To the design office

We build pallet conveyor lines for assembly plants and need a pneumatic stopper cylinder with a roller, about 3,000 a year. It stands under the line, holds a pallet at a work station and lets it go. Our customers run these lines hard: pallets arrive skewed, overloaded and too fast, among chips and oil mist.

It is to be our usual size, 50 mm bore and 30 mm stroke. It must stop a 230 kg pallet arriving at 14 m/min (friction on the belts 0.1) without a jolt, and let it spring back no more than 3 mm. It must survive a 3,000 N blow at the roller, and 1,000 N on one side of it. If it rises while a pallet is still overhead, it must not lift that pallet, and must be ready for the next one. Air is normally 0.5 MPa, but a full pallet should be released anywhere from 0.15 to 1.0 MPa.

It sits on our steel plate with four M8 screws on a 73 mm square; we cut the opening to suit. Pallet undersides run 108 mm above the plate, give or take 1 mm. There is 95 mm free below the plate and 105 mm between the belts. Both air connections are G1/8, side by side above the plate, and the pallet may come from any of the four sides relative to them. Our position switches fit standard T-slots (mouth 5.2 mm, 6.6 mm inside), and an M8 x 1 proximity switch should see that a pallet has been stopped. Fitters hold the unit with one hand, so keep it under 2.5 kg.

We would like to pay no more than 220 euros. We assume you have the usual pneumatics works, with machining, assembly and leak testing, and suppliers for forgings, castings, mouldings, profiles, sheet metal, springs, heat treatment and plating.

Regards,
Purchasing, conveyor systems

**Design reasoning**

## What the pallet does to the stopper

A 230 kg pallet at 14 m/min (0.233 m/s) carries ½ × 230 × 0.233² = 6.3 J. The belts keep pushing with 230 × 9.81 × 0.1 = 226 N. The rare blow is 3,000 N, and a skewed pallet puts 1,000 N on one side.

Heights are counted from the barrel's foot, with the plate at 85 mm. The pallet's underside then runs at 192 to 194 mm. Raised, the roller must stand in front of that edge; lowered, it must be under it.

## Braking inside a 30 mm stroke

| Question | Option | Result |
|---|---|---|
| Softening the stop | Fixed roller on 3 mm of rubber | 6.3 J / 0.003 m + 226 N = about 2,300 N mean, and a far higher peak: a jolt |
| | Hinged lever on a hydraulic absorber | The roller gives way by 15 mm: 6.3 / 0.015 + 226 = about 650 N mean. Chosen |
| Place of the absorber | Upright beside the rod, on the head | It is 66 mm long, but the head's deck is only 14 mm above the flange |
| | In a hollow rod | Takes no extra room and moves with the head. Chosen |
| Lowering | Return spring alone | Must beat about 290 N of friction, nearly all the lift available at 0.15 MPa |
| | Air on both sides | 580 N down at 0.5 MPa. Chosen, but at 0.15 MPa it needs the help of a weaker spring |

The belts add 226 N × 0.015 m = 3.4 J during braking, so the absorber takes 9.7 J of its rated 15 J. The lever swings 24° and pushes the plunger 8.4 mm of its 9 mm. An R10 cam on the heel presses the flat plunger along its axis. The heel then lands on a steel stop block, so a heavy blow does not bottom the absorber.

## Getting under a pallet that is still there

At rest the lever leans 33° toward the pallet. If the head rises under a pallet, the lever folds further forward against a light torsion spring. At 26° of fold its highest point is at 190.6 mm, under the lowest pallet at 192 mm. The fold ends at 35° on a dog-point screw, which no pallet reaches.

Once upright, the lever is held by a sprung lock pin in the right cheek. The pin's foot meets the flange in the last 4.4 mm of lowering and frees the lever. Lowered and still upright, the roller tops are at 185 mm, 7 mm below the lowest pallet.

## The rod and what holds it

With the lever upright and the head raised, the roller axis is 110 mm above the bush. A 3,000 N blow gives 330 N m there. On a 32 mm rod bored 18.1 mm that is 115 MPa. The neck under the holder's thread sees 3,000 × 66 mm = 198 N m, or 141 MPa, plus 124 MPa from a 36 kN preload. A 25 mm rod with an M22 thread would have a neck wall of about 1.2 mm and some 600 MPa, so it loses.

The M28 x 1 joint stays shut while its 36 kN, times the shoulder's section modulus over area (7 mm), exceeds the moment: 250 N m against 198. It is tightened to 160 N m with a hexagon key in the rod's foot, so no torque passes through the piston.

A sintered bronze bush 25 mm long and an acetal ring on the piston guide the rod, 33 mm apart when raised. The 226 N push loads them with about 1,070 and 850 N. At a friction of 0.15 that resists lowering with 290 N.

## Keeping the head square

A flatted rod would turn the seal into a special. A separate 8 mm guide pin in the flange, 29 mm from the axis, keeps the rod round, and four seats let the head face any side. A skewed pallet gives 1,000 N × 14.2 mm / 29 mm = 490 N on the pin. At 39 mm above its seat that bends it with about 390 MPa, so it is C45 tempered to 32 HRC. A seat 7.5 mm deep would see 340 MPa at its edge, above the 275 MPa or so at which 6061-T6 yields. It is therefore 10 mm deep, which gives about 340 × (7.5 / 10)² = 190 MPa. The M6 stud below keeps 5 mm of thread, enough to hold the pin in.

## The lever's load path

The blow acts 40 mm above the lever pin, and the heel lands 30 mm behind it. The stop block gets 3,000 × 40 / 30 = 4,000 N, and the pin √(3,000² + 4,000²) = 5,000 N. The 10 mm pin carries this in double shear at 32 MPa. In the holder's base, where the right cheek ends beside the thread, it makes about 390 MPa. That asks for a heat-treated alloy steel.

## Air and switches in one profile

Both ports are in the flange's front edge. One feeds the chamber above the piston through the spigot. The other goes down a hole in the barrel's front rib and enters the bore above the bottom cover. A round tube would need an outside pipe and a switch rail; an extruded section has the rib and six T-slots for nothing. In aluminium the barrel weighs 21.5 cm² × 8.5 cm × 2.7 = 0.5 kg. Steel would add 0.9 kg and break the mass limit.

As drawn, its 85 mm length is the stack: 6 for the circlip end, 7 cover, 1.5 bumper, 24 piston and washer, 1.5 bumper, 30 stroke and 15 spigot.

## Materials and processes at 3,000 a year

| Piece | Material | Process and what it asks |
|---|---|---|
| Barrel | aluminium 6063-T6 | extruded, bored, anodised; one constant section |
| Flange | aluminium 6061-T6 | milled from plate; bush and seal seats turned in one chucking |
| Bottom cover, piston, magnet washer | aluminium 6061-T6 | turned |
| Piston rod, guide pin | steel C45 | turned, tempered, ground, chromed |
| Holder, lever | 42CrMo4 | lost wax, then milled; stock on working faces |
| Lock pin | 42CrMo4 | lost wax, hardened, ground |
| Stop block | 42CrMo4 | milled from flat bar, 40 HRC |
| Lever pin, roller pin, rollers | steel C45 | turned, hardened, ground |
| Lock foot | 11SMnPb30 | turned |
| Adjusting ring | aluminium 6061-T6 | turned, knurled, broached |
| Lever spring; lock spring | stainless 301; 304 | bent; coiled |
| Bumpers | NBR | die-cut from sheet |

Milling the holder from a solid block would turn about three quarters of 1.1 kg of steel into chips, so the price aim favours casting.

Absorber, bush, seals, magnet ring, wear ring, circlips and screws are bought. The rod seal has a wiper lip against chips. No cable or hose is fitted; dust plugs close the ports.

## Assembly and service

1. Piston, magnet, seals and rod are joined, the absorber is dropped in, and the group goes into the barrel.
2. The flange, with its bush and seal, goes over the rod and takes four M5 screws.
3. The holder, with its lock, is tightened while a key reaches the rod's foot through the open barrel and holds the rod up. Then the bottom cover and its circlip close the bore.
4. Adjusting ring, stop block, lever with rollers, lever pin and guide pin follow.

The lever comes off after the split pin, the lever pin and the stop screw. With the head raised, a key passes over the guide pin to the screw that locks the absorber's setting.

## Check against the brief

| Target | Verdict |
|---|---|
| 50 mm bore, 30 mm stroke | met |
| 230 kg at 14 m/min | 9.7 J of 15 J; softness to be tested |
| Spring-back 3 mm | met: 1.6 mm from the lock's play, about 0.6 mm from the rod's |
| 3,000 N blow | sized for in the rod: its neck sees 141 + 124 = 265 MPa, and tempered C45 yields at about 430 MPa. Not shown for the four M5 flange screws: the wear ring pushes the barrel with 11 kN, 35 mm below their joint, and these 390 N m must be worked out; to be tested |
| 1,000 N on one side | sized for: pin at 390 MPa, where C45 of 32 HRC yields at roughly 700 MPa, its seat at about 190 MPa against the 275 MPa or so at which 6061-T6 yields; its seat to be tested |
| Not lifting a pallet overhead | met, 1.4 mm clear at the lowest pallet; for the next one the torsion spring lifts the lever with about 0.1 N m, against some 0.03 N m of weight |
| Pallet undersides at 108 mm, give or take 1 mm | met for a square edge: the leaning rollers first touch only 2.2 mm above the highest pallet's lower edge, so a larger chamfer there must be tested |
| Release from 0.15 to 1.0 MPa | missed at the low end: 174 N against 290 N. At 0.5 MPa there is 580 N. A return spring of about 180 N above the piston must help: 174 + 180 = 354 N down, and 294 − 180 = 114 N still lifts the head. Five turns of 3 mm wire close to 15 mm, so the barrel must grow by 9 of the 10 mm left below the plate, and the spigot's end must be slimmer, to stand inside the coils. The hole that feeds this chamber opens 22.5 mm from the axis, just where the top coil would sit, so a new way out for the air has to be worked out with the spring; the spring's life and its play in the bore are to be tested |
| M8 on 73 mm, G1/8, four directions | screws and port threads met; four directions missed, as two of them turn the ports toward a belt: see the 105 mm below |
| T-slots | met: mouth 5.2 mm, 6.6 mm inside |
| M8 x 1 switch sees a stopped pallet | it fits; the signal is to be tested, as a lever folded under a pallet still covers about half the switch's face; if that trips it, the switch's hole must move |
| 95 mm below the plate | met, 85 mm as drawn and 94 mm with the return spring |
| 105 mm between the belts | met, 93 mm, with the ports facing along the line; missed with the ports toward a belt, where 6 mm is too little for an air fitting. We ask the buyer whether the hoses may pass under the belts there, or the ports always face along the line |
| Under 2.5 kg | 2.0 to 2.2 kg by estimate as drawn, but up to 2.4 kg with the return spring and the longer barrel and rod; to be weighed |
| Chips and oil mist | the rod has its wiper, and NBR stands oil; not shown for the latch's slot and the lever's pocket, which are open: if chips jam them in a test, they need a cover |
| 220 euros | not costed, which must be done before release; the extrusion, the lost-wax castings and the standard bought parts serve it |

Weak spots that stay open, and that I will test first; a piece that fails must be strengthened before release:

- The barrel wall is only about 0.8 mm where the circlip's groove passes behind the switch slots.
- The guide pin's aluminium seat sees about 190 MPa at its edge if the M6 stud takes no bending.
- The stop block's lip takes the heel over the hollow for the adjusting ring.
- The wear ring sees 37 MPa for the moment of a full blow.
- Two unused guide seats are open to dirt, and must get flush plugs.

The model below still has the short barrel and rod, the thick spigot end, no return spring and no plugs in the unused guide seats. These changes must be worked out and drawn in before release; the ports wait for the buyer's answer.

design.py (build123d, millimetres) builds the pieces and their assembly, and ends with product, the parts list, where each made piece names the folder of its shop programs. Its other words: bodies: what moves as one, the first standing still; joins: how the copies of a body hold; joints: a tree, each at 0 in the pose drawn; holds_by: the pair that keeps a setting, or hand, or load; flexible: thin and springy; stops: copies that meet at the end of a range; followers: pushed along until they touch; springs: their two ends; order: each copy with the way it comes from, and how far; show: about six seconds of the product at work; stands: false if it is held, hung or bolted down; mounted: what a wall, door or bench holds; carries: the load of its use; yearly: how many are made in a year; spec: the ratings, loads, sizes and flows of such a product; drives: what moves each axis; tools: tool points with their payload. Part 1 of 2:

FILE: design.py
"""Heavy-duty conveyor stopper cylinder: bore 50, stroke 30, roller lever with shock absorber and lever lock.

Drawn lowered, with the lever leaning toward the pallet, which comes from the port side (-y).
"""
import math

from build123d import *


# ---- Cylinder
BORE = 50  # H8
STROKE = 30
ROD_D = 32
RUN_FIT = 0.04  # off a shaft that turns or slides in a reamed hole
CHROME = 0.02  # on the rod, which is ground smaller by it
PRESS_FIT = 0.05
POINT = 140  # angle of a drill's point
LEAD_IN = 20  # angle of the cones that a seal passes

# ---- Barrel
BARREL_W, BARREL_L, BARREL_CORNER = 65, 85, 3.5
RIB_ROOT, RIB_W, RIB_H = 40, 30, 9  # carries the air passage on the port side
BAND_W, BAND_DEPTH = 34, 0.4  # shallow band round each pair of switch grooves
GROOVE_PITCH, GROOVE_FLARE, GROOVE_FLARE_DEPTH = 9.6, 7, 0.4  # the lips slope down into the mouth
GROOVE_MOUTH, GROOVE_LIP, GROOVE_W, GROOVE_H, GROOVE_R = 5.2, 0.9, 6.6, 3, 1  # standard T-slot for cylinder switches, 6.6 wide under both lips
CHANNEL_D, CHANNEL_PITCH = 8, 50  # hollows in the corners
COVER_SEAT_D, COVER_Z, COVER_T = 52, 6, 7
COVER_CLIP_GROOVE, COVER_CLIP_SLOT, COVER_CLIP_T = 55, 2.15, 2  # DIN 472 52 x 2
COVER_LEAD_IN, BORE_LEAD_IN = 1.5, 2  # cones that open wider than the cover's O-ring and the piston seal, ISO 3601-2
CORD, CORD_DEPTH, CORD_SLOT = 2, 1.6, 2.7  # O-rings of 2 mm cord and their grooves
FACE_SEAL_D, FACE_SEAL_DEPTH, FACE_CORD = 54.4, 1.15, 1.5  # seat of the O-ring under the flange
PASSAGE_D, PASSAGE_Y = 4.5, -31.5  # down the rib to the chamber under the piston
PASSAGE_SEAL_D, PASSAGE_SEAL_DEPTH, PASSAGE_CORD = 8.4, 1.15, 1.5
FEED_SLOT_D, FEED_SLOT_W, FEED_SLOT_R = 25, 3, 20.5  # opens the passage into the bore
BALL_D, BALL_Z, BALL_SEAT = 5, 3.5, 7  # plugs the passage's lower end
DOWEL_D, DOWEL_L, DOWEL_Y, DOWEL_DEPTH, DOWEL_FIT = 3, 10, -37, 6, 0.02  # clocks the flange

# ---- Flange
FLANGE_W, FLANGE_T, FLANGE_R, FLANGE_EDGE = 93, 20, 5, 0.4
MOUNT_PITCH, MOUNT_D, MOUNT_CB_D, MOUNT_CB_DEPTH = 73, 9, 14, 8.5  # for ISO 4762 M8
TIE_PCD, TIE_ANGLE, TIE_L = 62, 60, 25  # four M5 screws into the barrel
TIE_HOLE, TIE_CB_D, TIE_CB_DEPTH, TIE_THREAD, TIE_DRILL = 5.5, 9, 5.2, 12, 15
PORT_X, PORT_Z = 9.5, 11
PORT_D, PORT_PITCH, PORT_CORE, PORT_THREAD, PORT_DRILL = 9.73, 0.907, 8.8, 8, 10.5  # G1/8, ISO 228
DUCT_D, RISER_D, TOP_DUCT_D, TOP_DUCT_Y = 4, 3.5, 3, -20.4
SPIGOT_L = 15
BUSH_D, BUSH_L, BUSH_CLOSES = 38, 25, 0.05  # ISO 2795: sold with a wide bore, which closes to 32 H7 on the pressing mandrel
ROD_HOLE, WIPER_PROUD = 35, 0.5  # the rod seal's wiper fills the hole and sheds dirt outward
ROD_SEAL_D, ROD_SEAL_H, ROD_SEAL_SLOT, ROD_SEAL_LIP = 40, 5.5, 6, 2.5
GUIDE_R, GUIDE_D, GUIDE_H = 29, 8, 45.5  # four seats let the head face any side; the blanking screw then moves to a seat beside the holder
GUIDE_SEAT, GUIDE_EDGE = 10, 0.3  # the full shank stands this deep in an H7 seat, which takes the bending
GUIDE_FOOT, GUIDE_THREAD, GUIDE_DRILL, GUIDE_NECK_D, GUIDE_NECK_L = 16.5, 17, 18.5, 4.6, 1.5  # the M6 stud below it only keeps the pin in
GUIDE_HEX, GUIDE_HEX_DEPTH, GUIDE_PILOT, GUIDE_PILOT_DEPTH = 4, 4, 4.1, 5.5
PLUG_D, PLUG_T, PLUG_L, PLUG_HOLLOW = 12, 1.2, 6, 6.6

# ---- Piston and rod
BUMPER_D, BUMPER_BORE, BUMPER_T, BUMPER_SEAT, BUMPER_GRIP = 43, 33, 3, 1.5, 0.5
PISTON_D, PISTON_T, PISTON_NOSE = 49.6, 19, 1.5
WEAR_Z, WEAR_W, WEAR_SLOT, WEAR_T = 2.3, 6, 6.2, 1.5  # 3 MPa under a leaning pallet, and 37 for the moment of a 3000 N blow
PISTON_SEAL_Z, PISTON_SEAL_W, PISTON_SEAL_SLOT, PISTON_SEAL_ROOT = 9.8, 3, 3.5, 42
MAGNET_D, MAGNET_BORE, MAGNET_T, MAGNET_PLAY = 48, 38, 4, 0.2
WASHER_T = 5
SPANNER_D, SPANNER_PITCH, SPANNER_DEPTH = 4, 29, 5
PILOT_D, PILOT_L, PILOT_BORE_DEPTH = 22, 8.5, 5.5
ROD_FOOT_D, ROD_FOOT_PITCH, ROD_FOOT_L, ROD_FOOT_NECK_D, ROD_FOOT_NECK_L = 20, 1.5, 22.5, 17.8, 2.5
KEY_HEX, KEY_DEPTH, KEY_PILOT, KEY_PILOT_DEPTH = 12.1, 12, 12.2, 14  # in the rod's foot: an ISO 2936 key of 12 holds the rod while piston and holder are tightened
ROD_TOP_D, ROD_TOP_PITCH, ROD_TOP_L = 28, 1, 9.8  # at 160 N m it clamps with 36 kN, and the shoulder stays shut to 250 N m; a blow of 3000 N gives 198
ROD_TOP_NECK_D, ROD_TOP_NECK_L, ROD_TOP_NECK_R = 26.4, 1.6, 0.75

# ---- Shock absorber and its adjusting ring
ABSORBER_D, ABSORBER_L, ABSORBER_PLAY, ABSORBER_STROKE = 18, 66, 0.1, 9
DIAL_HEX, DIAL_COLLAR, RING_HEX, RING_PILOT = 14, 3, 14.1, 14.2
FOOT_HEX, FOOT_L = 8, 5  # keys the case to the floor of the rod's pocket, so that only the dial turns
FOOT_SOCKET, FOOT_SOCKET_DEPTH, FOOT_PILOT, FOOT_PILOT_DEPTH = 8.1, 5.5, 8.2, 7.5
PLUNGER_D, PLUNGER_L, PLUNGER_EDGE, PLUNGER_PLAY = 10, 34, 0.4, 0.05  # flat-topped, and guided at its full diameter for 21 or more
RING_D, RING_H, RING_LIFT, RING_RIDGE, RING_RIDGE_DEPTH = 27, 8.2, 0.2, 1, 0.25

# ---- Holder
HEAD_GAP = 4  # over the flange, lowered
HOLDER_W, HOLDER_FRONT, BASE_T, CAST_R = 42, -31, 10, 1.5
CHEEK_REAR, CHEEK_H = -10.5, 49
PAD_STEP, CHEEK_PAD, FLAT_STEP, CHEEK_FLAT = 19, 1, 17, 1  # the left cheek steps out, the right one in
TAIL_W, TAIL_CORNER, TAIL_END_W, TAIL_END = 40, 25.5, 27, 35
GUSSET_L, GUSSET_H, GUSSET_W = 3.5, 4.5, 3
FORK_W = 20.4
PIVOT_Y, PIVOT_H, PIVOT_D = -20, 26, 10
STOP_SCREW_AT = (5, 18)  # behind and above the lever pin
SENSOR_D, SENSOR_PITCH, SENSOR_AT = 8, 1, (-1, 17)  # M8 x 1, for a proximity switch on the lever
GUIDE_SLOT, GUIDE_SLOT_PLAY = 8.1, 0.3
HOLDER_SCREW_L, TIP_D, TIP_L, TIP_OUT = 10, 2.4, 2.3, 1.2
CAST_STOCK, SEAT_MARGIN = 0.7, 0.5  # the stop block stands on a milled seat

# ---- Stop block
BLOCK_W, BLOCK_FRONT, BLOCK_L, BLOCK_H, BLOCK_LIP, BLOCK_PLAY, BLOCK_EDGE = 30, 7.5, 14, 12.5, 3.5, 0.3, 0.5
BLOCK_SCREWS = [(side * 10, 16.5) for side in (-1, 1)]  # M4
BLOCK_HOLE, BLOCK_CB_D, BLOCK_CB_DEPTH, BLOCK_SET_H = 4.5, 7.5, 4.2, 4.5

# ---- Lever: sizes from its pin, with its front face upright
LEAN, SWING = 33, 24
FOLD = 35  # forward against its spring, when the head rises under a pallet; at 26 the rollers are down level with the heel
LEVER_W, HUB_R, BOSS_R = 20, 8.5, 6.3
ROLLER_AT = (-6.7, 41.5)
TOE_H, NECK_H, NECK_R = 2, 32, 6
HEEL_L, HEEL_DROP, HEEL_R = 28.5, 3, 2
PAD_W, PAD_FROM, PAD_END, PAD_TOE = 9, 16, 31.5, 7  # its flat lands on the stop block
CAM_R, CAM_REACH = 10, 22  # its round front pushes the plunger along its axis; the centre lies this far behind the pin once the lever has swung
POCKET_W, POCKET_TOP, POCKET_FLOOR, POCKET_SLOPE, POCKET_R = 8, 35, 7.6, 19, 0.8
GREASE_R, GREASE_W, GREASE_DEPTH, GREASE_FROM, GREASE_TO = 23, 1.5, 0.25, 85, 119
DOG_D, DOG_L, STOP_SCREW_L, STOP_GROOVE_W, STOP_GROOVE_DEPTH = 3.5, 2.5, 10, 4, 3
ROLLER_D, ROLLER_W, ROLLER_PIN_D, ROLLER_PLAY, ROLLER_EDGE = 20, 8, 8, 0.2, 0.4
PIVOT_HEAD_D, ROLLER_HEAD_D, PIN_HEAD_T, PIN_HEAD_EDGE, PIN_END = 12.5, 10, 1.8, 0.4, 1.5
SHIM_D, SHIM_T, PIVOT_END_PLAY = 16, 1, 0.4
SPLIT_HOLE, SPLIT_D, SPLIT_EYE = 2, 1.75, 3.5  # ISO 1234 2 x 16
SPLIT_LEGS = ((16, 25), (17.3, -8))  # length and spread of the upper and the lower leg
ROLLER_SHIM_D, ROLLER_SHIM_T = 14, 0.5  # DIN 988
CLIP_GROOVE, CLIP_SLOT, CLIP_T = 7.6, 0.9, 0.8  # DIN 471 8 x 0.8

# ---- Torsion spring: it lifts the folded lever until the heel rests on the plunger, whose stronger spring keeps the lever leaning forward
WIRE, COIL_R, COIL_PITCH, COIL_TURNS, COIL_X = 1.2, 7, 1.4, 3, -1.6
COIL_AT = (-1.2, 0.7)  # its legs push the coil off centre, against the pin
HOOK_L, HOOK_R, BACK_LEG, PRELOAD = 3.5, 1.8, 24, 45

# ---- Lever lock, in the right cheek
LOCK_X, LOCK_Y, LOCK_REAR, LOCK_SPLAY = 16.5, -12, -8, 2.5
LOCK_STEM_D, LOCK_FOOT_D, LOCK_FOOT_L, LOCK_BORE_H, LOCK_PLAY = 4, 6, 11, 16, 0.12
LOCK_TIP_D, LOCK_TIP_FIT, LOCK_TIP_PROUD, LATCH_END_R = 3, 0.03, 0.3, 2.3
LATCH_W, LATCH_H, LATCH_NOSE, LATCH_PLAY, LATCH_END_PLAY = 4, 5.5, 3, 0.15, 0.3
LATCH_AHEAD = 1.5  # of its stem: it rides on the rim 15 degrees from the top, between walls that reach the fork
RIM_R, LATCH_BITE, LATCH_LIFT, NOTCH_PLAY, NOTCH_R, FLOOR_R = 17.5, 2.5, 0.3, 0.4, 1.6, 0.5
LOCK_SPRING_D, LOCK_SPRING_WIRE, LOCK_SPRING_FREE, LOCK_SPRING_COILS = 5.6, 0.5, 19, 8

MID_LOW = (Align.CENTER, Align.CENTER, Align.MIN)
MID_HIGH = (Align.CENTER, Align.CENTER, Align.MAX)
CORE = {3: 2.5, 4: 3.3, 5: 4.2, 6: 5}  # tap drills


def polar(radius, angle):
    return radius * math.cos(math.radians(angle)), radius * math.sin(math.radians(angle))


def turned(point, angle):
    return polar(math.hypot(*point), math.degrees(math.atan2(point[1], point[0])) + angle)


def tan(angle):
    return math.tan(math.radians(angle))


# ---- Places that follow from the sizes
FLANGE_TOP = BARREL_L + FLANGE_T
HOLDER_Z = FLANGE_TOP + HEAD_GAP
DECK_Z = HOLDER_Z + BASE_T
PIVOT_Z = HOLDER_Z + PIVOT_H
PISTON_Z = COVER_Z + COVER_T - BUMPER_SEAT + BUMPER_T
ROD_Z = PISTON_Z + PISTON_T + WASHER_T - BUMPER_SEAT
ROD_L = HOLDER_Z - ROD_Z
ROD_GROUND = ROD_D - RUN_FIT - 2 * CHROME
MAGNET_Z = PISTON_T - MAGNET_T - MAGNET_PLAY
ABSORBER_Z = DECK_Z - ABSORBER_L
TIES = [polar(TIE_PCD / 2, TIE_ANGLE + 90 * k) for k in range(4)]
PASSAGE_AT = (PORT_X, PASSAGE_Y)
DUCT_ENDS = (PASSAGE_Y + RISER_D / 2, TOP_DUCT_Y)
FEED_ANGLE = math.degrees(math.atan2(PASSAGE_Y, PORT_X))
LEFT_FACE, RIGHT_FACE = -HOLDER_W / 2 - CHEEK_PAD, HOLDER_W / 2 - CHEEK_FLAT
UPRIGHT = LEAN - SWING  # the lean that is left when the heel lies on the stop block
PAD_DROP = PIVOT_H - BASE_T - BLOCK_H
CAM_AT = turned((CAM_REACH, CAM_R - PAD_DROP), -UPRIGHT)
PLUNGER_TRAVEL = turned(CAM_AT, LEAN)[1] - CAM_R + PAD_DROP
PLUNGER_TOP = DECK_Z + BLOCK_H + PLUNGER_TRAVEL
ROLLER_Y, ROLLER_Z = (a + b for a, b in zip((PIVOT_Y, PIVOT_Z), turned(ROLLER_AT, LEAN)))
ROLLER_X = LEVER_W / 2 + ROLLER_PLAY  # inner faces
SPLIT_Z = RIGHT_FACE - LEFT_FACE + SHIM_T + PIVOT_END_PLAY + SPLIT_HOLE / 2  # from under the lever pin's head
PIVOT_L = SPLIT_Z + SPLIT_HOLE / 2 + PIN_END + 0.5
ROLLER_GRIP = 2 * (ROLLER_X + ROLLER_W + ROLLER_PLAY)
CLIP_Z = ROLLER_GRIP + ROLLER_SHIM_T  # from under the roller pin's head
ROLLER_PIN_L = CLIP_Z + CLIP_SLOT + PIN_END
STOP_R = math.hypot(*STOP_SCREW_AT)
STOP_FROM = math.degrees(math.atan2(STOP_SCREW_AT[1], STOP_SCREW_AT[0]) + (STOP_GROOVE_W - DOG_D) / 2 / STOP_R) - LEAN - FOLD
STOP_TO = STOP_FROM + FOLD + SWING + 1
LATCH_Y = LOCK_Y - LATCH_AHEAD
LATCH_BACK = LATCH_Y + LATCH_W / 2 - PIVOT_Y  # the face that holds the lever, behind the pin
RIM_H = math.sqrt(RIM_R**2 - LATCH_BACK**2)
RIDE_H = math.sqrt(RIM_R**2 - (LATCH_BACK - LATCH_W) ** 2)
LATCH_Z = PIVOT_Z + RIDE_H + LATCH_LIFT
LOCK_TRAVEL = RIDE_H + LATCH_LIFT - RIM_H + LATCH_BITE
LOCK_L = LATCH_Z - FLANGE_TOP
SLOT_FLOOR = LATCH_Z - LOCK_TRAVEL - HOLDER_Z
LOCK_SPRING_L = HEAD_GAP + LOCK_BORE_H - LOCK_FOOT_L


def drilled(d, depth):
    """A blind hole down from each current location, with the drill's point."""
    Cylinder(d / 2, depth, align=MID_HIGH, mode=Mode.SUBTRACT)
    with Locations((0, 0, -depth)):
        Cone(0, d / 2, d / 2 / tan(POINT / 2), align=MID_HIGH, mode=Mode.SUBTRACT)


def sunk(d, depth):
    """A flat-bottomed hole, or the threaded length of a tapped one."""
    Cylinder(d / 2, depth, align=MID_HIGH, mode=Mode.SUBTRACT)


def half_section(points):
    """The outline of a round piece as (diameter, z), ready to revolve."""
    with BuildSketch(Plane.XZ) as section:
        with BuildLine():
            Polyline([(d / 2, z) for d, z in points], close=True)
        make_face()
    return section.sketch


def switch_groove():
    """A T-slot that opens toward +x, with its mouth's middle at the origin."""
    floor = -GROOVE_LIP - GROOVE_H
    side = [(1, GROOVE_FLARE / 2), (0, GROOVE_FLARE / 2), (-GROOVE_FLARE_DEPTH, GROOVE_MOUTH / 2), (-GROOVE_LIP, GROOVE_MOUTH / 2), (-GROOVE_LIP, GROOVE_W / 2), (floor, GROOVE_W / 2)]
    with BuildSketch() as groove:
        Polygon(*side, *[(x, -y) for x, y in side[::-1]], align=None)
        corners = groove.vertices().group_by(Axis.X)
        fillet(corners[1] + corners[2], GROOVE_R / 4)
        fillet(groove.vertices().group_by(Axis.X)[0], GROOVE_R)
    return groove.sketch


def barrel_section():
    """The extrusion, without its holes."""
    face, groove = BARREL_W / 2, switch_groove()
    with BuildSketch() as section:
        Rectangle(BARREL_W, BARREL_W)
        chamfer(section.vertices(), BARREL_CORNER)
        Polygon((-RIB_W / 2, -face - RIB_H), (RIB_W / 2, -face - RIB_H), (RIB_ROOT / 2, -face), (-RIB_ROOT / 2, -face), align=None)
        fillet(section.vertices(), 1.5)
        with PolarLocations(0, 3, 0, 270):  # the rear face as the sides
            Polygon((face, -BAND_W / 2 - 1), (face, BAND_W / 2 + 1), (face - BAND_DEPTH, BAND_W / 2), (face - BAND_DEPTH, -BAND_W / 2), align=None, mode=Mode.SUBTRACT)
            with Locations(*[(face - BAND_DEPTH, side * GROOVE_PITCH / 2) for side in (-1, 1)]):
                add(groove, mode=Mode.SUBTRACT)
    return section.sketch


def barrel_bore():
    """From the bottom: lead-in, circlip groove, lead-in, cover seat, bore, lead-in, O-ring seat."""
    groove, shoulder, seal = COVER_Z - COVER_CLIP_SLOT, COVER_Z + COVER_T, BARREL_L - FACE_SEAL_DEPTH
    cover_mouth, bore_mouth = COVER_SEAT_D + 2 * COVER_LEAD_IN * tan(LEAD_IN), BORE + 2 * BORE_LEAD_IN * tan(LEAD_IN)
    return [(cover_mouth, 0), (COVER_SEAT_D, COVER_LEAD_IN), (COVER_SEAT_D, groove), (COVER_CLIP_GROOVE, groove), (COVER_CLIP_GROOVE, COVER_Z),
            (cover_mouth, COVER_Z), (COVER_SEAT_D, COVER_Z + COVER_LEAD_IN), (COVER_SEAT_D, shoulder),
            (BORE, shoulder), (BORE, seal - BORE_LEAD_IN), (bore_mouth, seal), (FACE_SEAL_D, seal), (FACE_SEAL_D, BARREL_L)]


def make_barrel():
    section, bore = barrel_section(), half_section([(0, 0), *barrel_bore(), (0, BARREL_L)])
    with BuildPart() as barrel:
        extrude(section, amount=BARREL_L)
        revolve(bore, Axis.Z, mode=Mode.SUBTRACT)
        with Locations((0, 0, BARREL_L)):
            with GridLocations(CHANNEL_PITCH, CHANNEL_PITCH, 2, 2):
                sunk(CHANNEL_D, BARREL_L)
            with Locations(*TIES):
                drilled(CORE[5], TIE_DRILL)
                sunk(5, TIE_THREAD)
            with Locations(PASSAGE_AT):
                sunk(PASSAGE_D, BARREL_L)
                sunk(PASSAGE_SEAL_D, PASSAGE_SEAL_DEPTH)
            with Locations((0, DOWEL_Y)):
                drilled(DOWEL_D - 0.2, DOWEL_DEPTH + 1)
                sunk(DOWEL_D - DOWEL_FIT, DOWEL_DEPTH)
        with Locations((*PASSAGE_AT, BALL_SEAT)):
            sunk(BALL_D - PRESS_FIT, BALL_SEAT)
        with Locations((*polar(FEED_SLOT_R, FEED_ANGLE), COVER_Z + COVER_T + FEED_SLOT_W)):
            sunk(FEED_SLOT_D, FEED_SLOT_W)
    return barrel.part


def flange_bore():
    """From the spigot's end: bush seat, land, rod seal groove, top lip."""
    seat, lip = BUSH_L - SPIGOT_L, FLANGE_T - ROD_SEAL_LIP
    return [(BUSH_D + 1, -SPIGOT_L), (BUSH_D, 0.5 - SPIGOT_L), (BUSH_D, seat), (ROD_HOLE, seat), (ROD_HOLE, lip - ROD_SEAL_SLOT),
            (ROD_SEAL_D, lip - ROD_SEAL_SLOT), (ROD_SEAL_D, lip), (ROD_HOLE, lip), (ROD_HOLE, FLANGE_T)]


def make_flange():
    bore = half_section([(0, -SPIGOT_L), *flange_bore(), (0, FLANGE_T)])
    with BuildPart() as flange:
        with BuildSketch():
            RectangleRounded(FLANGE_W, FLANGE_W, FLANGE_R)
        extrude(amount=FLANGE_T)
        chamfer(flange.edges() - flange.edges().filter_by(Axis.Z), FLANGE_EDGE)
        Cylinder((BORE - RUN_FIT) / 2, SPIGOT_L, align=MID_HIGH)
        chamfer(flange.edges().sort_by(Axis.Z)[0], 0.5)
        revolve(bore, Axis.Z, mode=Mode.SUBTRACT)
        with Locations((0, 0, FLANGE_T)):
            with GridLocations(MOUNT_PITCH, MOUNT_PITCH, 2, 2):
                CounterBoreHole(MOUNT_D / 2, MOUNT_CB_D / 2, MOUNT_CB_DEPTH, FLANGE_T)
            with Locations(*TIES):
                CounterBoreHole(TIE_HOLE / 2, TIE_CB_D / 2, TIE_CB_DEPTH, FLANGE_T)
            with PolarLocations(GUIDE_R, 4):
                sunk(CORE[6], GUIDE_DRILL)
                sunk(6, GUIDE_THREAD)
                sunk(GUIDE_D, GUIDE_SEAT)
                Cone(GUIDE_D / 2, GUIDE_D / 2 + GUIDE_EDGE, GUIDE_EDGE, align=MID_HIGH, mode=Mode.SUBTRACT)
        # The right port raises the head, the left one lowers it
        for x, end in zip((PORT_X, -PORT_X), DUCT_ENDS):
            with Locations(Location((x, -FLANGE_W / 2, PORT_Z), (90, 0, 0))):
                drilled(PORT_CORE, PORT_DRILL)
                sunk(PORT_D, PORT_THREAD)
                drilled(DUCT_D, FLANGE_W / 2 + end)
        with Locations(Location((*PASSAGE_AT, 0), (180, 0, 0))):
            drilled(RISER_D, PORT_Z)
        with Locations(Location((-PORT_X, TOP_DUCT_Y, -SPIGOT_L), (180, 0, 0))):
            drilled(TOP_DUCT_D, SPIGOT_L + PORT_Z)
        with Locations(Location((0, DOWEL_Y, 0), (180, 0, 0))):
            drilled(DOWEL_D + 0.1, DOWEL_L - DOWEL_DEPTH + 1)
    return flange.part


def cover_outline():
    d, root, low = COVER_SEAT_D - 0.1, COVER_SEAT_D - 2 * CORD_DEPTH, (COVER_T - CORD_SLOT) / 2
    return [(d - 0.6, 0), (d, 0.3), (d, low), (root, low), (root, low + CORD_SLOT), (d, low + CORD_SLOT), (d, COVER_T - 0.3), (d - 0.6, COVER_T)]


def make_bottom_cover():
    section = half_section([(0, 0), *cover_outline(), (0, COVER_T)])
    with BuildPart() as cover:
        revolve(section, Axis.Z)
        with Locations((0, 0, COVER_T)):
            sunk(BUMPER_D, BUMPER_SEAT)
    return cover.part


def make_bumper():
    with BuildPart() as bumper:
        with BuildSketch():
            Circle((BUMPER_D + BUMPER_GRIP) / 2)
            Circle(BUMPER_BORE / 2, mode=Mode.SUBTRACT)
        extrude(amount=BUMPER_T)
    return bumper.part


def piston_outline():
    hub, step = MAGNET_BORE - MAGNET_PLAY, MAGNET_Z
    return [(PISTON_D - 2 * PISTON_NOSE, 0), (PISTON_D, PISTON_NOSE), (PISTON_D, step - 0.3), (PISTON_D - 0.6, step), (hub, step), (hub, PISTON_T - 0.5), (hub - 1, PISTON_T)]


def make_piston():
    section = half_section([(ROD_FOOT_D, 0), *piston_outline(), (ROD_FOOT_D, PISTON_T)])
    with BuildPart() as piston:
        revolve(section, Axis.Z)
        with BuildSketch(Plane.XZ):
            with Locations(((BORE - 2 * WEAR_T) / 2, WEAR_Z)):
                Rectangle(BORE, WEAR_SLOT, align=Align.MIN)
            with Locations((PISTON_SEAL_ROOT / 2, PISTON_SEAL_Z)):
                Rectangle(BORE, PISTON_SEAL_SLOT, align=Align.MIN)
        revolve(axis=Axis.Z, mode=Mode.SUBTRACT)
        with Locations((0, 0, PISTON_T)):
            sunk(PILOT_D, PILOT_BORE_DEPTH)
            sunk(PILOT_D + 2 * CORD_DEPTH, CORD_SLOT)
        with Locations(*[Location((side * SPANNER_PITCH / 2, 0, 0), (180, 0, 0)) for side in (-1, 1)]):
            drilled(SPANNER_D, SPANNER_DEPTH)
    return piston.part


def make_magnet_washer():
    with BuildPart() as washer:
        Cylinder(PISTON_D / 2, WASHER_T, align=MID_LOW)
        chamfer(washer.edges().filter_by(GeomType.CIRCLE), 0.3)
        with Locations((0, 0, WASHER_T)):
            CounterBoreHole((PILOT_D + 0.1) / 2, BUMPER_D / 2, BUMPER_SEAT)
    return washer.part


def rod_outline():
    """From the piston's thread up to the holder's."""
    d, pilot, top = ROD_GROUND, PILOT_D - RUN_FIT, ROD_L + ROD_TOP_L
    foot_neck, top_neck = -PILOT_L - ROD_FOOT_NECK_L, ROD_L + ROD_TOP_NECK_L
    return [(ROD_FOOT_D - 2, -ROD_FOOT_L), (ROD_FOOT_D, 1 - ROD_FOOT_L), (ROD_FOOT_D, foot_neck), (ROD_FOOT_NECK_D, foot_neck), (ROD_FOOT_NECK_D, -PILOT_L),
            (pilot - 2 * tan(LEAD_IN), -PILOT_L), (pilot, 1 - PILOT_L), (pilot, 0), (d - 0.6, 0), (d, 0.3), (d, ROD_L - 1.2), (d - 2.4 * tan(LEAD_IN), ROD_L),
            (ROD_TOP_NECK_D, ROD_L), (ROD_TOP_NECK_D, top_neck), (ROD_TOP_D, top_neck), (ROD_TOP_D, top - 0.6), (ROD_TOP_D - 1.2, top)]


def make_piston_rod():
    section = half_section([(0, -ROD_FOOT_L), *rod_outline(), (0, ROD_L + ROD_TOP_L)])
    floor = ROD_L + BASE_T - ABSORBER_L
    with BuildPart() as rod:
        revolve(section, Axis.Z)
        fillet(rod.edges().filter_by(GeomType.CIRCLE).filter_by(lambda edge: math.isclose(2 * edge.radius, ROD_TOP_NECK_D)), ROD_TOP_NECK_R)
        with Locations((0, 0, floor + ABSORBER_L)):
            sunk(ABSORBER_D + ABSORBER_PLAY, ABSORBER_L)
        with Locations((0, 0, floor)):
            drilled(FOOT_PILOT, FOOT_PILOT_DEPTH)
        hex_socket(floor, FOOT_SOCKET, FOOT_SOCKET_DEPTH)
        with Locations(Location((0, 0, -ROD_FOOT_L), (180, 0, 0))):
            drilled(KEY_PILOT, KEY_PILOT_DEPTH)
        hex_socket(KEY_DEPTH - ROD_FOOT_L, KEY_HEX, KEY_DEPTH)
    return rod.part


def guide_pin_outline():
    d, neck = GUIDE_D - RUN_FIT, -GUIDE_SEAT - GUIDE_NECK_L
    return [(4.6, -GUIDE_FOOT), (6, 0.7 - GUIDE_FOOT), (6, neck), (GUIDE_NECK_D, neck), (GUIDE_NECK_D, -GUIDE_SEAT), (d - 2 * GUIDE_EDGE, -GUIDE_SEAT), (d, GUIDE_EDGE - GUIDE_SEAT),
            (d, GUIDE_H - 0.5), (d - 1, GUIDE_H)]


def make_guide_pin():
    section = half_section([(0, -GUIDE_FOOT), *guide_pin_outline(), (0, GUIDE_H)])
    with BuildPart() as pin:
        revolve(section, Axis.Z)
        with Locations((0, 0, GUIDE_H)):
            drilled(GUIDE_PILOT, GUIDE_PILOT_DEPTH)
        with BuildSketch(Plane.XY.offset(GUIDE_H)):
            RegularPolygon(GUIDE_HEX / 2, 6, major_radius=False)
        extrude(amount=-GUIDE_HEX_DEPTH, mode=Mode.SUBTRACT)
    return pin.part


def holder_casting():
    """The holder as cast, before its bore is cored."""
    half, fork = HOLDER_W / 2, FORK_W / 2
    with BuildPart() as casting:
        with BuildSketch(Plane.XY.offset(-CAST_STOCK)) as tail:
            Polygon((-TAIL_W / 2, PIVOT_Y), (TAIL_W / 2, PIVOT_Y), (TAIL_W / 2, TAIL_CORNER), (TAIL_END_W / 2, TAIL_END), (-TAIL_END_W / 2, TAIL_END), (-TAIL_W / 2, TAIL_CORNER), align=None)
            fillet(tail.vertices(), 2 * CAST_R)
        extrude(amount=BASE_T + CAST_STOCK)
        fillet(casting.edges().group_by(Axis.Z)[-1], CAST_R / 2)
        for left, low, high in ((-half, -CAST_STOCK, PAD_STEP), (LEFT_FACE, PAD_STEP, CHEEK_H)):
            with BuildSketch(Plane.XY.offset(low)) as plan:
                Polygon((left, HOLDER_FRONT), (half, HOLDER_FRONT), (half, LOCK_REAR), (fork + LOCK_SPLAY, LOCK_REAR), (fork - 1, LOCK_REAR - LOCK_SPLAY - 1),
                        (0, CHEEK_REAR), (left, CHEEK_REAR), align=None)
                fillet(plan.vertices(), CAST_R)
            extrude(amount=high - low)
        fillet(casting.edges().group_by(Axis.Z)[-1], CAST_R - 0.3)
        for x, y in ((1 - TAIL_W / 2, CHEEK_REAR), (TAIL_W / 2 - 1 - GUSSET_W, LOCK_REAR)):
            with BuildSketch(Plane.YZ.offset(x)):
                Polygon((y, BASE_T), (y + GUSSET_L, BASE_T), (y, BASE_T + GUSSET_H), align=None)
            extrude(amount=GUSSET_W)
        with Locations((0, BLOCK_FRONT + BLOCK_L / 2, BASE_T)):
            Box(BLOCK_W + 2 * SEAT_MARGIN, BLOCK_L + 2 * SEAT_MARGIN, CAST_STOCK, align=MID_LOW)
        with BuildSketch(Plane.XZ) as fork:
            with Locations((0, BASE_T + CAST_STOCK)):
                Rectangle(FORK_W - 2 * CAST_STOCK, CHEEK_H, align=(Align.CENTER, Align.MIN))
            fillet(fork.vertices(), CAST_R)
        extrude(amount=-HOLDER_FRONT, mode=Mode.SUBTRACT)
    return casting.part


def make_holder():
    casting = holder_casting()
    with BuildPart() as holder:
        add(casting)
        split(bisect_by=Plane.XY, keep=Keep.TOP)
        with Locations((0, 0, BASE_T)):
            Box(FORK_W, 2 * TAIL_END, CHEEK_H, align=MID_LOW, mode=Mode.SUBTRACT)
            sunk(ROD_TOP_D, BASE_T)
            with Locations(*BLOCK_SCREWS):
                sunk(4, BASE_T)
        with Locations((0, BLOCK_FRONT + BLOCK_L / 2, BASE_T)):
            Box(HOLDER_W, 1.5 * BLOCK_L, CAST_STOCK, align=MID_LOW, mode=Mode.SUBTRACT)
        with Locations((RIGHT_FACE, PIVOT_Y, FLAT_STEP)):
            Box(HOLDER_W, HOLDER_W, CHEEK_H, align=(Align.MIN, Align.CENTER, Align.MIN), mode=Mode.SUBTRACT)
        with BuildSketch():
            with Locations((0, GUIDE_R - GUIDE_SLOT_PLAY + TAIL_END / 2)):
                SlotCenterToCenter(TAIL_END, GUIDE_SLOT, rotation=90)
        extrude(amount=BASE_T, mode=Mode.SUBTRACT)
        with Locations(Location((0, GUIDE_R, BASE_T / 2), (-90, 0, 0))):  # a set screw locks the rod's thread
            sunk(5, GUIDE_R)
        with Locations(Location((RIGHT_FACE, PIVOT_Y, PIVOT_H), (0, 90, 0))):
            sunk(PIVOT_D, RIGHT_FACE - LEFT_FACE)
        with Locations(Location((RIGHT_FACE, PIVOT_Y + SENSOR_AT[0], PIVOT_H + SENSOR_AT[1]), (0, 90, 0))):
            sunk(SENSOR_D, RIGHT_FACE)
        with Locations(Location((LEFT_FACE, PIVOT_Y + STOP_SCREW_AT[0], PIVOT_H + STOP_SCREW_AT[1]), (0, -90, 0))):
            sunk(5, -LEFT_FACE)
        # Lock: the pin's bore, the spring's room, and the latch's slot
        with Locations(Location((LOCK_X, LOCK_Y, 0), (180, 0, 0))):
            sunk(LOCK_STEM_D, CHEEK_H)
            sunk(LOCK_FOOT_D, LOCK_BORE_H)
        with BuildSketch(Plane.XY.offset(SLOT_FLOOR)):
            with Locations((LOCK_X / 2, LATCH_Y)):
                SlotCenterToCenter(LOCK_X, LATCH_W + LATCH_PLAY)
            with Locations((LOCK_X, LOCK_Y)):
                Circle(LATCH_END_R + LATCH_END_PLAY)
        extrude(amount=CHEEK_H, mode=Mode.SUBTRACT)
    return holder.part


def make_stop_block():
    with BuildPart() as block:
        with Locations((0, BLOCK_FRONT + BLOCK_L / 2)):
            Box(BLOCK_W, BLOCK_L, BLOCK_H, align=MID_LOW)
        chamfer(block.edges().filter_by(Axis.Z), BLOCK_EDGE)
        Cylinder(RING_D / 2 + BLOCK_PLAY, BLOCK_H - BLOCK_LIP, align=MID_LOW, mode=Mode.SUBTRACT)  # the lip keeps the ring and the absorber down
        with Locations(*[(x, y, BLOCK_H) for x, y in BLOCK_SCREWS]):
            CounterBoreHole(BLOCK_HOLE / 2, BLOCK_CB_D / 2, BLOCK_CB_DEPTH)
        with Locations(Location((0, BLOCK_FRONT + BLOCK_L, BLOCK_SET_H), (-90, 0, 0))):
            sunk(4, BLOCK_L)
    return block.part


RIDGES = [RING_H / 2 + k * RING_RIDGE for k in range(-3, 4)]


def make_adjusting_ring():
    with BuildPart() as ring:
        Cylinder(RING_D / 2, RING_H, align=MID_LOW)
        chamfer(ring.edges().filter_by(GeomType.CIRCLE), 0.4)
        Hole(RING_PILOT / 2)
        hex_socket(RING_H, RING_HEX, RING_H)
        with BuildSketch(Plane.XZ):  # fine grooves across the knurl
            with Locations(*[(RING_D / 2, z) for z in RIDGES]):
                Rectangle(2 * RING_RIDGE_DEPTH, RING_RIDGE / 2)
        revolve(axis=Axis.Z, mode=Mode.SUBTRACT)
    return ring.part


def latch_recess():
    """The step in the lever's right side, front to rear: the notch, the face that the latch holds, and the rim that it rides on."""
    front, back, floor = LATCH_BACK - LATCH_W - 1, LATCH_BACK + NOTCH_PLAY, RIM_H - LATCH_BITE - NOTCH_R
    corners = [(front, NECK_H), (front, floor), (back, floor), (back, math.sqrt(RIM_R**2 - back**2)), polar(RIM_R, -15)]
    return [turned(p, -UPRIGHT) for p in corners]


def pad_face(stock=0):
    """Front to rear: the cam's start and end, and the end of the flat, which lies level once the lever has swung."""
    radius, (u, w) = CAM_R + stock, CAM_AT
    flat = -(PAD_DROP + stock) / math.cos(math.radians(UPRIGHT)) - PAD_END * tan(UPRIGHT)
    return [(PAD_FROM, w - math.sqrt(radius**2 - (u - PAD_FROM) ** 2)), turned((CAM_REACH, -PAD_DROP - stock), -UPRIGHT), (PAD_END, flat)]


def lever_casting(stock=0):
    """The lever as cast, with stock on its sides and on the pad."""
    front, rear = ROLLER_AT[0] - BOSS_R, ROLLER_AT[0] + BOSS_R
    toe = math.degrees(math.atan2(TOE_H, front) + math.acos(HUB_R / math.hypot(front, TOE_H)))
    under = (math.sqrt(HUB_R**2 - HEEL_DROP**2), -HEEL_DROP)
    heel, pad, pocket = [(HEEL_L, -HEEL_DROP), (HEEL_L, TOE_H)], pad_face(stock), lever_pocket()
    with BuildPart() as lever:
        with BuildSketch(Plane.YZ) as side:
            with BuildLine():
                Polyline((front, ROLLER_AT[1]), (front, TOE_H), polar(HUB_R, toe))
                ThreePointArc(polar(HUB_R, toe), (0, -HUB_R), under)
                Polyline(under, *heel, (rear, NECK_H), (rear, ROLLER_AT[1]))
                ThreePointArc((rear, ROLLER_AT[1]), (ROLLER_AT[0], ROLLER_AT[1] + BOSS_R), (front, ROLLER_AT[1]))
            make_face()
            for corner, radius in (((rear, NECK_H), NECK_R), (heel[1], HEEL_R), (under, HEEL_R), ((front, TOE_H), HEEL_R / 2)):
                fillet(side.vertices().sort_by_distance((*corner, 0))[0], radius)
        extrude(amount=LEVER_W / 2 + stock, both=True)
        with BuildSketch(Plane.YZ):
            with BuildLine():
                RadiusArc(pad[0], pad[1], -CAM_R - stock)
                Polyline(pad[1], pad[2], (PAD_END, -PAD_TOE), (HEEL_L, 0), (PAD_FROM, 0), pad[0])
            make_face()
        extrude(amount=PAD_W / 2, both=True)
        fillet(lever.edges(Select.NEW).filter_by_position(Axis.Z, -HEEL_DROP, -HEEL_DROP).filter_by_position(Axis.X, -PAD_W / 2, PAD_W / 2), POCKET_R)
        add(pocket, mode=Mode.SUBTRACT)
    return lever.part


def lever_pocket():
    """Room for the torsion spring, open to the front and below."""
    floor = [(POCKET_FLOOR / math.cos(math.radians(POCKET_SLOPE)) - w * tan(POCKET_SLOPE), w) for w in (-2 * HUB_R, POCKET_TOP)]
    with BuildPart() as pocket:
        with BuildSketch(Plane.YZ) as side:
            Polygon(*floor, (-NECK_H, POCKET_TOP), (-NECK_H, -2 * HUB_R), align=None)
            fillet(side.vertices().sort_by_distance((*floor[1], 0))[0], HEEL_R)
        extrude(amount=POCKET_W / 2, both=True)
        fillet([edge for edge in pocket.edges() - pocket.edges().filter_by(Axis.X) if edge.center().Y > -NECK_H + 1 and edge.center().Z > -HUB_R], POCKET_R)
    return pocket.part


def latch_step():
    """What the mill takes out of the lever's right side."""
    recess = latch_recess()
    with BuildPart() as step:
        with BuildSketch(Plane.YZ.offset(LEVER_W / 2)) as outline:
            with BuildLine():
                Polyline(*recess[:4])
                RadiusArc(recess[3], recess[4], RIM_R)
                Polyline(recess[4], (NECK_H, recess[4][1]), (NECK_H, NECK_H), recess[0])
            make_face()
            for corner in recess[1:3]:
                fillet(outline.vertices().sort_by_distance((*corner, 0))[0], NOTCH_R)
        extrude(amount=-LATCH_NOSE)
        fillet(step.edges().group_by(Axis.X)[0], FLOOR_R)
    return step.part


def make_lever():
    casting, step = lever_casting(), latch_step()
    with BuildPart() as lever:
        add(casting)
        with BuildSketch(Plane.YZ):
            Circle(PIVOT_D / 2)
            with Locations(ROLLER_AT):
                Circle(ROLLER_PIN_D / 2)
        extrude(amount=LEVER_W, both=True, mode=Mode.SUBTRACT)
        with BuildSketch(Plane.YZ.offset(LEVER_W / 2), Plane.YZ.offset(GREASE_DEPTH - LEVER_W / 2)):  # grease grooves
            SlotArc(Edge.make_circle(GREASE_R, start_angle=GREASE_FROM, end_angle=GREASE_TO), GREASE_W)
        extrude(amount=-GREASE_DEPTH, mode=Mode.SUBTRACT)
        with BuildSketch(Plane.YZ.offset(-LEVER_W / 2)):  # the stop screw ends the fold here, lower than a pallet can press the lever
            SlotArc(Edge.make_circle(STOP_R, start_angle=STOP_FROM, end_angle=STOP_TO), STOP_GROOVE_W)
        extrude(amount=STOP_GROOVE_DEPTH, mode=Mode.SUBTRACT)
        fillet(lever.edges(Select.LAST).group_by(Axis.X)[-1], FLOOR_R)
        add(step, mode=Mode.SUBTRACT)
    return lever.part


def pin_head(d):
    return [(d - 2 * PIN_HEAD_EDGE, -PIN_HEAD_T), (d, PIN_HEAD_EDGE - PIN_HEAD_T), (d, 0)]


def make_lever_pin():
    shank = PIVOT_D - RUN_FIT
    section = half_section([(0, -PIN_HEAD_T), *pin_head(PIVOT_HEAD_D), (shank, 0), (shank, PIVOT_L - 0.5), (shank - 1, PIVOT_L), (0, PIVOT_L)])
    with BuildPart() as pin:
        revolve(section, Axis.Z)
        with Locations((0, 0, SPLIT_Z)):
            Cylinder(SPLIT_HOLE / 2, 2 * PIVOT_D, rotation=(90, 0, 0), mode=Mode.SUBTRACT)
    return pin.part


def make_roller_pin():
    """Its circlip's groove sets the rollers' end play; it is greased when fitted."""
    shank = ROLLER_PIN_D - RUN_FIT
    groove = [(shank, CLIP_Z), (CLIP_GROOVE, CLIP_Z), (CLIP_GROOVE, CLIP_Z + CLIP_SLOT), (shank, CLIP_Z + CLIP_SLOT)]
    end = [(shank, ROLLER_PIN_L - PIN_HEAD_EDGE), (shank - 2 * PIN_HEAD_EDGE, ROLLER_PIN_L), (0, ROLLER_PIN_L)]
    section = half_section([(0, -PIN_HEAD_T), *pin_head(ROLLER_HEAD_D), (shank, 0), *groove, *end])
    with BuildPart() as pin:
        revolve(section, Axis.Z)
    return pin.part


def make_roller():
    with BuildPart() as roller:
        Cylinder(ROLLER_D / 2, ROLLER_W, align=MID_LOW)
        Hole(ROLLER_PIN_D / 2)
        chamfer(roller.edges().filter_by(GeomType.CIRCLE), ROLLER_EDGE)
    return roller.part


def spring_path():
    """From the coil's centre: the hook's tip, the front leg's slope, the angle that the coil winds, the back leg's tip."""
    knee = (HOLDER_FRONT - PIVOT_Y - COIL_AT[0] - WIRE / 2 + HOOK_R, BASE_T - PIVOT_H - COIL_AT[1] - 0.1)
    slope = math.degrees(math.atan2(-knee[1], -knee[0]) - math.asin((COIL_R + HOOK_R) / math.hypot(*knee)))
    floor = POCKET_FLOOR - turned(COIL_AT, -LEAN - POCKET_SLOPE)[0]
    back = 90 + LEAN + POCKET_SLOPE - math.degrees(math.asin((floor - WIRE / 2 - COIL_R) / BACK_LEG))
    tip = tuple(a + b for a, b in zip(polar(COIL_R, back - 90), polar(BACK_LEG, back)))
    return (knee[0] - HOOK_R, knee[1] - HOOK_L), slope, 360 * COIL_TURNS + back - slope, tip


def make_lever_spring():
    """Wound about z; x and y are the holder's y and z."""
    hook, slope, wound, _ = spring_path()
    rise = COIL_PITCH * wound / 360
    with BuildPart() as spring:
        with BuildLine() as front:
            stem = Line(hook, (hook[0], hook[1] + HOOK_L))
            knee = JernArc(stem @ 1, (0, 1), HOOK_R, slope - 90)
            Line(knee @ 1, polar(COIL_R, slope - 90))
        with BuildSketch(Plane((*hook, 0), z_dir=(0, 1, 0))):
            Circle(WIRE / 2)
        sweep(path=front.line)
        coil = Edge.make_helix(COIL_PITCH, rise, COIL_R).rotate(Axis.Z, slope - 90)
        with BuildSketch(Plane(coil @ 0, z_dir=(*polar(1, slope), 0))):
            Circle(WIRE / 2)
        sweep(path=coil, is_frenet=True)
        with BuildSketch(Plane(coil @ 1, z_dir=(*polar(1, slope + wound), 0))):
            Circle(WIRE / 2)
        extrude(amount=BACK_LEG)
    return spring.part


LOCK_STEM, LOCK_TIP = LOCK_STEM_D - LOCK_PLAY, LOCK_TIP_D + LOCK_TIP_FIT
NOSE_X = LEVER_W / 2 - LATCH_NOSE + 0.3 - LOCK_X


def make_lock_pin(stock=0):
    """Its tip strikes the flange, and the latch at its top drops into the lever's notch."""
    with BuildPart() as pin:
        Cylinder(LOCK_TIP / 2 + stock, LOCK_FOOT_L, align=MID_LOW)
        chamfer(pin.edges().sort_by(Axis.Z)[0], 0.3 + stock)
        with Locations((0, 0, LOCK_FOOT_L)):
            Cylinder(LOCK_STEM / 2 + stock, LOCK_L - LOCK_FOOT_L, align=MID_LOW)
        with BuildSketch(Plane.XY.offset(LOCK_L)) as latch:
            Circle(LATCH_END_R)
            with Locations((0, -LATCH_AHEAD)):
                Rectangle(-NOSE_X, LATCH_W + 2 * stock, align=(Align.MAX, Align.CENTER))
            fillet([latch.vertices().sort_by_distance((*corner, 0))[0] for corner in ((-LATCH_END_R, LATCH_W / 2 - LATCH_AHEAD), (0, -LATCH_END_R))], FLOOR_R)
        extrude(amount=LATCH_H)
    return pin.part


def make_lock_foot():
    return tube(LOCK_FOOT_D - LOCK_PLAY, LOCK_TIP_D, LOCK_FOOT_L - LOCK_TIP_PROUD, 0.3)


def tube(outer, inner, length, edge=0):
    with BuildPart() as part:
        Cylinder(outer / 2, length, align=MID_LOW)
        Hole(inner / 2)
        if edge:
            chamfer(part.edges().filter_by(GeomType.CIRCLE), edge)
    return part.part


def make_lock_spring():
    return tube(LOCK_SPRING_D, LOCK_SPRING_D - 2 * LOCK_SPRING_WIRE, LOCK_SPRING_L)


# ---- Bought parts
def make_absorber_case():
    with BuildPart() as case:
        Cylinder(ABSORBER_D / 2, ABSORBER_L - DIAL_COLLAR, align=MID_LOW)
        chamfer(case.edges().filter_by(GeomType.CIRCLE), 0.6)
        with BuildSketch():
            RegularPolygon(FOOT_HEX / 2, 6, major_radius=False)
        extrude(amount=-FOOT_L)
        chamfer(case.edges().group_by(Axis.Z)[0], 0.4)
        with Locations((0, 0, PLUNGER_TOP - ABSORBER_Z)):
            sunk(PLUNGER_D + PLUNGER_PLAY, PLUNGER_L + ABSORBER_STROKE)
    return case.part


def make_absorber_dial():
    """Turning it sets the damping."""
    with BuildPart() as dial:
        with BuildSketch():
            RegularPolygon(DIAL_HEX / 2, 6, major_radius=False)
        extrude(amount=RING_H)
        chamfer(dial.edges().group_by(Axis.Z)[-1], 0.4)
        Cylinder(ABSORBER_D / 2 - 0.5, DIAL_COLLAR + RING_LIFT, align=MID_HIGH)
        Hole((PLUNGER_D + PLUNGER_PLAY) / 2)
    return dial.part


def make_absorber_plunger():
    """Drawn fully out, where it sets the lever's lean."""
    with BuildPart() as plunger:
        Cylinder(PLUNGER_D / 2, PLUNGER_L, align=MID_HIGH)
        chamfer(plunger.edges().filter_by(GeomType.CIRCLE), PLUNGER_EDGE)
    return plunger.part


def make_rod_seal():
    """A U-cup with its heel at z = 0 and its lips toward -z, and a wiper lip toward +z, drawn free."""
    d, o, h, tip = ROD_GROUND, ROD_SEAL_D, ROD_SEAL_H, ROD_SEAL_LIP + WIPER_PROUD
    wiper = [(d + 0.8, 0), (d + 0.8, 0.4 * tip), (d - 0.4, tip), (d + 0.8, tip), (ROD_HOLE, ROD_SEAL_LIP), (ROD_HOLE, 0)]
    cup = [(o - 0.6, 0), (o - 0.3, -0.4 * h), (o + 0.5, -0.8 * h), (o - 1, -h), (o - 2.4, -h), ((d + o) / 2, -0.55 * h), (d + 2.4, -h), (d + 1, -h), (d - 0.5, -0.8 * h), (d + 0.3, -0.4 * h)]
    section = half_section([*wiper, *cup])
    with BuildPart() as seal:
        revolve(section, Axis.Z)
    return seal.part


def make_piston_seal():
    """A compact double-acting ring, drawn free: the bore squeezes it."""
    height = (BORE - PISTON_SEAL_ROOT) / 2 + 0.55
    with BuildPart() as seal:
        with BuildSketch(Plane.XZ):
            with Locations((PISTON_SEAL_ROOT / 2 + height / 2, 0)):
                SlotOverall(height, PISTON_SEAL_W)
        revolve(axis=Axis.Z)
    return seal.part


def make_wear_ring():
    with BuildPart() as ring:
        with BuildSketch():
            Circle((BORE - RUN_FIT) / 2)
            Circle(BORE / 2 - WEAR_T, mode=Mode.SUBTRACT)
            Rectangle(2, BORE, align=(Align.CENTER, Align.MIN), mode=Mode.SUBTRACT)
        extrude(amount=WEAR_W)
    return ring.part


def make_dust_plug():
    """Its soft shank grips the crests of the port's thread, and is drawn at the thread's full diameter"""
    with BuildPart() as plug:
        Cylinder(PLUG_D / 2, PLUG_T, align=MID_LOW)
        fillet(plug.edges().sort_by(Axis.Z)[-1], PLUG_T / 3)
        Cylinder((PORT_D + 2 * PRESS_FIT) / 2, PLUG_L, align=MID_HIGH)
        chamfer(plug.edges().sort_by(Axis.Z)[0], 0.6)
        with Locations((0, 0, PLUG_T)):
            sunk(PLUG_HOLLOW, PLUG_L)
    return plug.part


def o_ring(bore, cord):
    with BuildPart() as ring:
        Torus((bore + cord) / 2, cord / 2)
    return ring.part


def hex_socket(top, across, depth):
    with BuildSketch(Plane.XY.offset(top)) as socket:
        RegularPolygon(across / 2, 6, major_radius=False)
    extrude(socket.sketch, amount=-depth, mode=Mode.SUBTRACT)


def cap_screw(d, length):
    """ISO 4762."""
    head, key = {4: (7, 3), 5: (8.5, 4), 6: (10, 5)}[d]
    with BuildPart() as screw:
        Cylinder(head / 2, d, align=MID_LOW)
        Cylinder(d / 2, length, align=MID_HIGH)
        chamfer([screw.edges().sort_by(Axis.Z)[k] for k in (0, -1)], d / 10)
        hex_socket(d, key, 0.55 * d)
    return screw.part

def set_screw(d, length, dog=0):
    """ISO 4026, or ISO 4028 with a dog point."""
    with BuildPart() as screw:
        Cylinder(d / 2, length - dog, align=MID_HIGH)
        chamfer(screw.edges().sort_by(Axis.Z)[0], 0.12 * d)
        if dog:
            with Locations((0, 0, dog - length)):
                Cylinder(DOG_D / 2, dog, align=MID_HIGH)
        hex_socket(0, d / 2, 0.6 * d)
    return screw.part


def make_holder_screw():
    """M5 x 10 with a brass tip, which spares the rod's thread; the tip's end is at z = 0."""
    with BuildPart() as screw:
        with Locations((0, 0, TIP_OUT)):
            Cylinder(5 / 2, HOLDER_SCREW_L - TIP_OUT, align=MID_LOW)
        chamfer(screw.edges().filter_by(GeomType.CIRCLE), 0.5)
        Cylinder(TIP_D / 2, TIP_L, align=MID_LOW, mode=Mode.SUBTRACT)
        hex_socket(HOLDER_SCREW_L, 2.5, 3)
    return screw.part


def make_holder_screw_tip():
    with BuildPart() as tip:
        Cylinder(TIP_D / 2, TIP_L, align=MID_LOW)
        chamfer(tip.edges().sort_by(Axis.Z)[0], 0.2)
    return tip.part


def make_dowel():
    with BuildPart() as dowel:
        Cylinder(DOWEL_D / 2, DOWEL_L, align=MID_LOW)
        chamfer(dowel.edges().filter_by(GeomType.CIRCLE), 0.3)
    return dowel.part


def make_ball():
    with BuildPart() as ball:
        Sphere(BALL_D / 2)
    return ball.part


def make_split_pin():
    """Its eye's foot is at the origin, and its legs run toward -y."""
    half = SPLIT_D / 2
    with BuildPart() as pin:
        with BuildSketch(Plane.YZ):
            for side, (length, spread) in zip((1, -1), SPLIT_LEGS):
                tip = polar(length - PIVOT_D, 180 - spread)
                spine = [(half, 0), (-PIVOT_D, 0), (tip[0] - PIVOT_D, tip[1])]
                Polygon(*[*spine, *[(y, z + side * half * 0.9) for y, z in spine[::-1]]][::-side], align=None)
            with Locations((SPLIT_EYE / 2, 0)):
                Circle(SPLIT_EYE / 2)
                Circle(SPLIT_EYE / 2 - half, mode=Mode.SUBTRACT)
        extrude(amount=0.68 * half, both=True)
    return pin.part


def make_cover_circlip():
    """DIN 472 52 x 2."""
    outer, lug, back, hole, gap = COVER_CLIP_GROOVE / 2, 6.7, 4.7, 2.5, 7.6
    reach = outer - lug + hole
    turn = math.degrees(math.asin((gap / 2 + hole) / reach))
    with BuildPart() as ring:
        with BuildSketch() as flat:
            Circle(outer + back)
            with Locations((0, -0.2 * back)):
                Circle(outer - 0.8 * back, mode=Mode.SUBTRACT)
            with Locations(Location((0, 0, 0), (0, 0, turn))):
                with Locations((-gap / 4, -outer)):
                    Rectangle(2 * hole + gap / 2, 2 * lug)
            mirror(about=Plane.YZ)
            Circle(outer, mode=Mode.INTERSECT)
            Rectangle(gap, 2 * outer, align=(Align.CENTER, Align.MAX), mode=Mode.SUBTRACT)
            fillet(flat.vertices(), 0.2 * back)
            with Locations(*[polar(reach, side * turn - 90) for side in (-1, 1)]):
                Circle(hole / 2, mode=Mode.SUBTRACT)
        extrude(amount=COVER_CLIP_T)
    return ring.part


def make_roller_circlip():
    """DIN 471 8 x 0.8."""
    inner, lug, wide, back, hole, gap = CLIP_GROOVE / 2, 3.2, 2.4, 1.5, 1.2, 1.8
    across = (gap + wide) / 2
    down = math.sqrt((inner + lug - hole) ** 2 - across**2)
    with BuildPart() as ring:
        with BuildSketch() as flat:
            with Locations((0, 0.2 * back)):
                Circle(inner + 0.8 * back)
            with Locations((-across, -0.6 * inner), (across, -0.6 * inner)):
                Rectangle(wide, inner + lug, align=(Align.CENTER, Align.MAX))
            Circle(inner + lug, mode=Mode.INTERSECT)
            Circle(inner, mode=Mode.SUBTRACT)
            Rectangle(gap, inner + 2 * lug, align=(Align.CENTER, Align.MAX), mode=Mode.SUBTRACT)
            fillet(flat.vertices(), 0.15 * back)
            with Locations((-across, -down), (across, -down)):
                Circle(hole / 2, mode=Mode.SUBTRACT)
        extrude(amount=CLIP_T)
    return ring.part


def on_pivot(x):
    return Location((x, PIVOT_Y, PIVOT_Z), (0, 90, 0))


def on_axle(x):
    return Location((x, ROLLER_Y, ROLLER_Z), (0, 90, 0))


def on_coil(x, point):
    return x, PIVOT_Y + COIL_AT[0] + point[0], PIVOT_Z + COIL_AT[1] + point[1]


def up(z):
    return Location((0, 0, z))


if __name__ == "__main__":
    bumper, roller, plug = make_bumper(), make_roller(), make_dust_plug()
    tie_screw, block_screw = cap_screw(5, TIE_L), cap_screw(4, 16)
    on_thread = Location((0, ROD_TOP_D / 2, HOLDER_Z + BASE_T / 2), (-90, 0, 0))
    assembly = Compound(children=[
        up(0) * make_barrel(),  # Barrel-1
        up(BARREL_L) * make_flange(),  # Flange-1
        up(COVER_Z) * make_bottom_cover(),  # Bottom cover-1
        up(COVER_Z + COVER_T / 2) * o_ring(48, CORD),  # Cover O-ring-1
        up(COVER_Z - COVER_CLIP_T) * make_cover_circlip(),  # Cover circlip-1
        *[up(z) * bumper for z in (PISTON_Z - BUMPER_T, ROD_Z)],  # Bumper
        Location((*PASSAGE_AT, BALL_Z)) * make_ball(),  # Passage ball-1
        Location((*PASSAGE_AT, BARREL_L - PASSAGE_SEAL_DEPTH / 2)) * o_ring(5, PASSAGE_CORD),  # Passage O-ring-1
        up(BARREL_L - FACE_SEAL_DEPTH / 2) * o_ring(51, FACE_CORD),  # Flange O-ring-1
        Location((0, DOWEL_Y, BARREL_L - DOWEL_DEPTH)) * make_dowel(),  # Dowel-1
        up(BARREL_L - SPIGOT_L) * tube(BUSH_D + PRESS_FIT, ROD_D + BUSH_CLOSES, BUSH_L, 0.5),  # Rod bush-1
        up(FLANGE_TOP - ROD_SEAL_LIP) * make_rod_seal(),  # Rod seal-1
        *[Location((x, y, FLANGE_TOP - TIE_CB_DEPTH)) * tie_screw for x, y in TIES],  # Flange screw
        Location((0, GUIDE_R, FLANGE_TOP)) * make_guide_pin(),  # Guide pin-1
        Location((GUIDE_R, 0, FLANGE_TOP)) * cap_screw(6, 16),  # Blanking screw-1
        *[Location((x, -FLANGE_W / 2, BARREL_L + PORT_Z), (90, 0, 0)) * plug for x in (-PORT_X, PORT_X)],  # Dust plug
        up(PISTON_Z) * make_piston(),  # Piston-1
        up(PISTON_Z + WEAR_Z) * make_wear_ring(),  # Wear ring-1
        up(PISTON_Z + PISTON_SEAL_Z + PISTON_SEAL_SLOT / 2) * make_piston_seal(),  # Piston seal-1
        up(PISTON_Z + MAGNET_Z) * tube(MAGNET_D, MAGNET_BORE, MAGNET_T),  # Magnet ring-1
        up(PISTON_Z + PISTON_T - CORD_SLOT / 2) * o_ring(PILOT_D, CORD),  # Piston O-ring-1
        up(PISTON_Z + PISTON_T) * make_magnet_washer(),  # Magnet washer-1
        up(ROD_Z) * make_piston_rod(),  # Piston rod-1
        up(HOLDER_Z) * make_holder(),  # Holder-1
        up(ABSORBER_Z) * make_absorber_case(),  # Absorber case-1
        up(DECK_Z + RING_LIFT) * make_absorber_dial(),  # Absorber dial-1
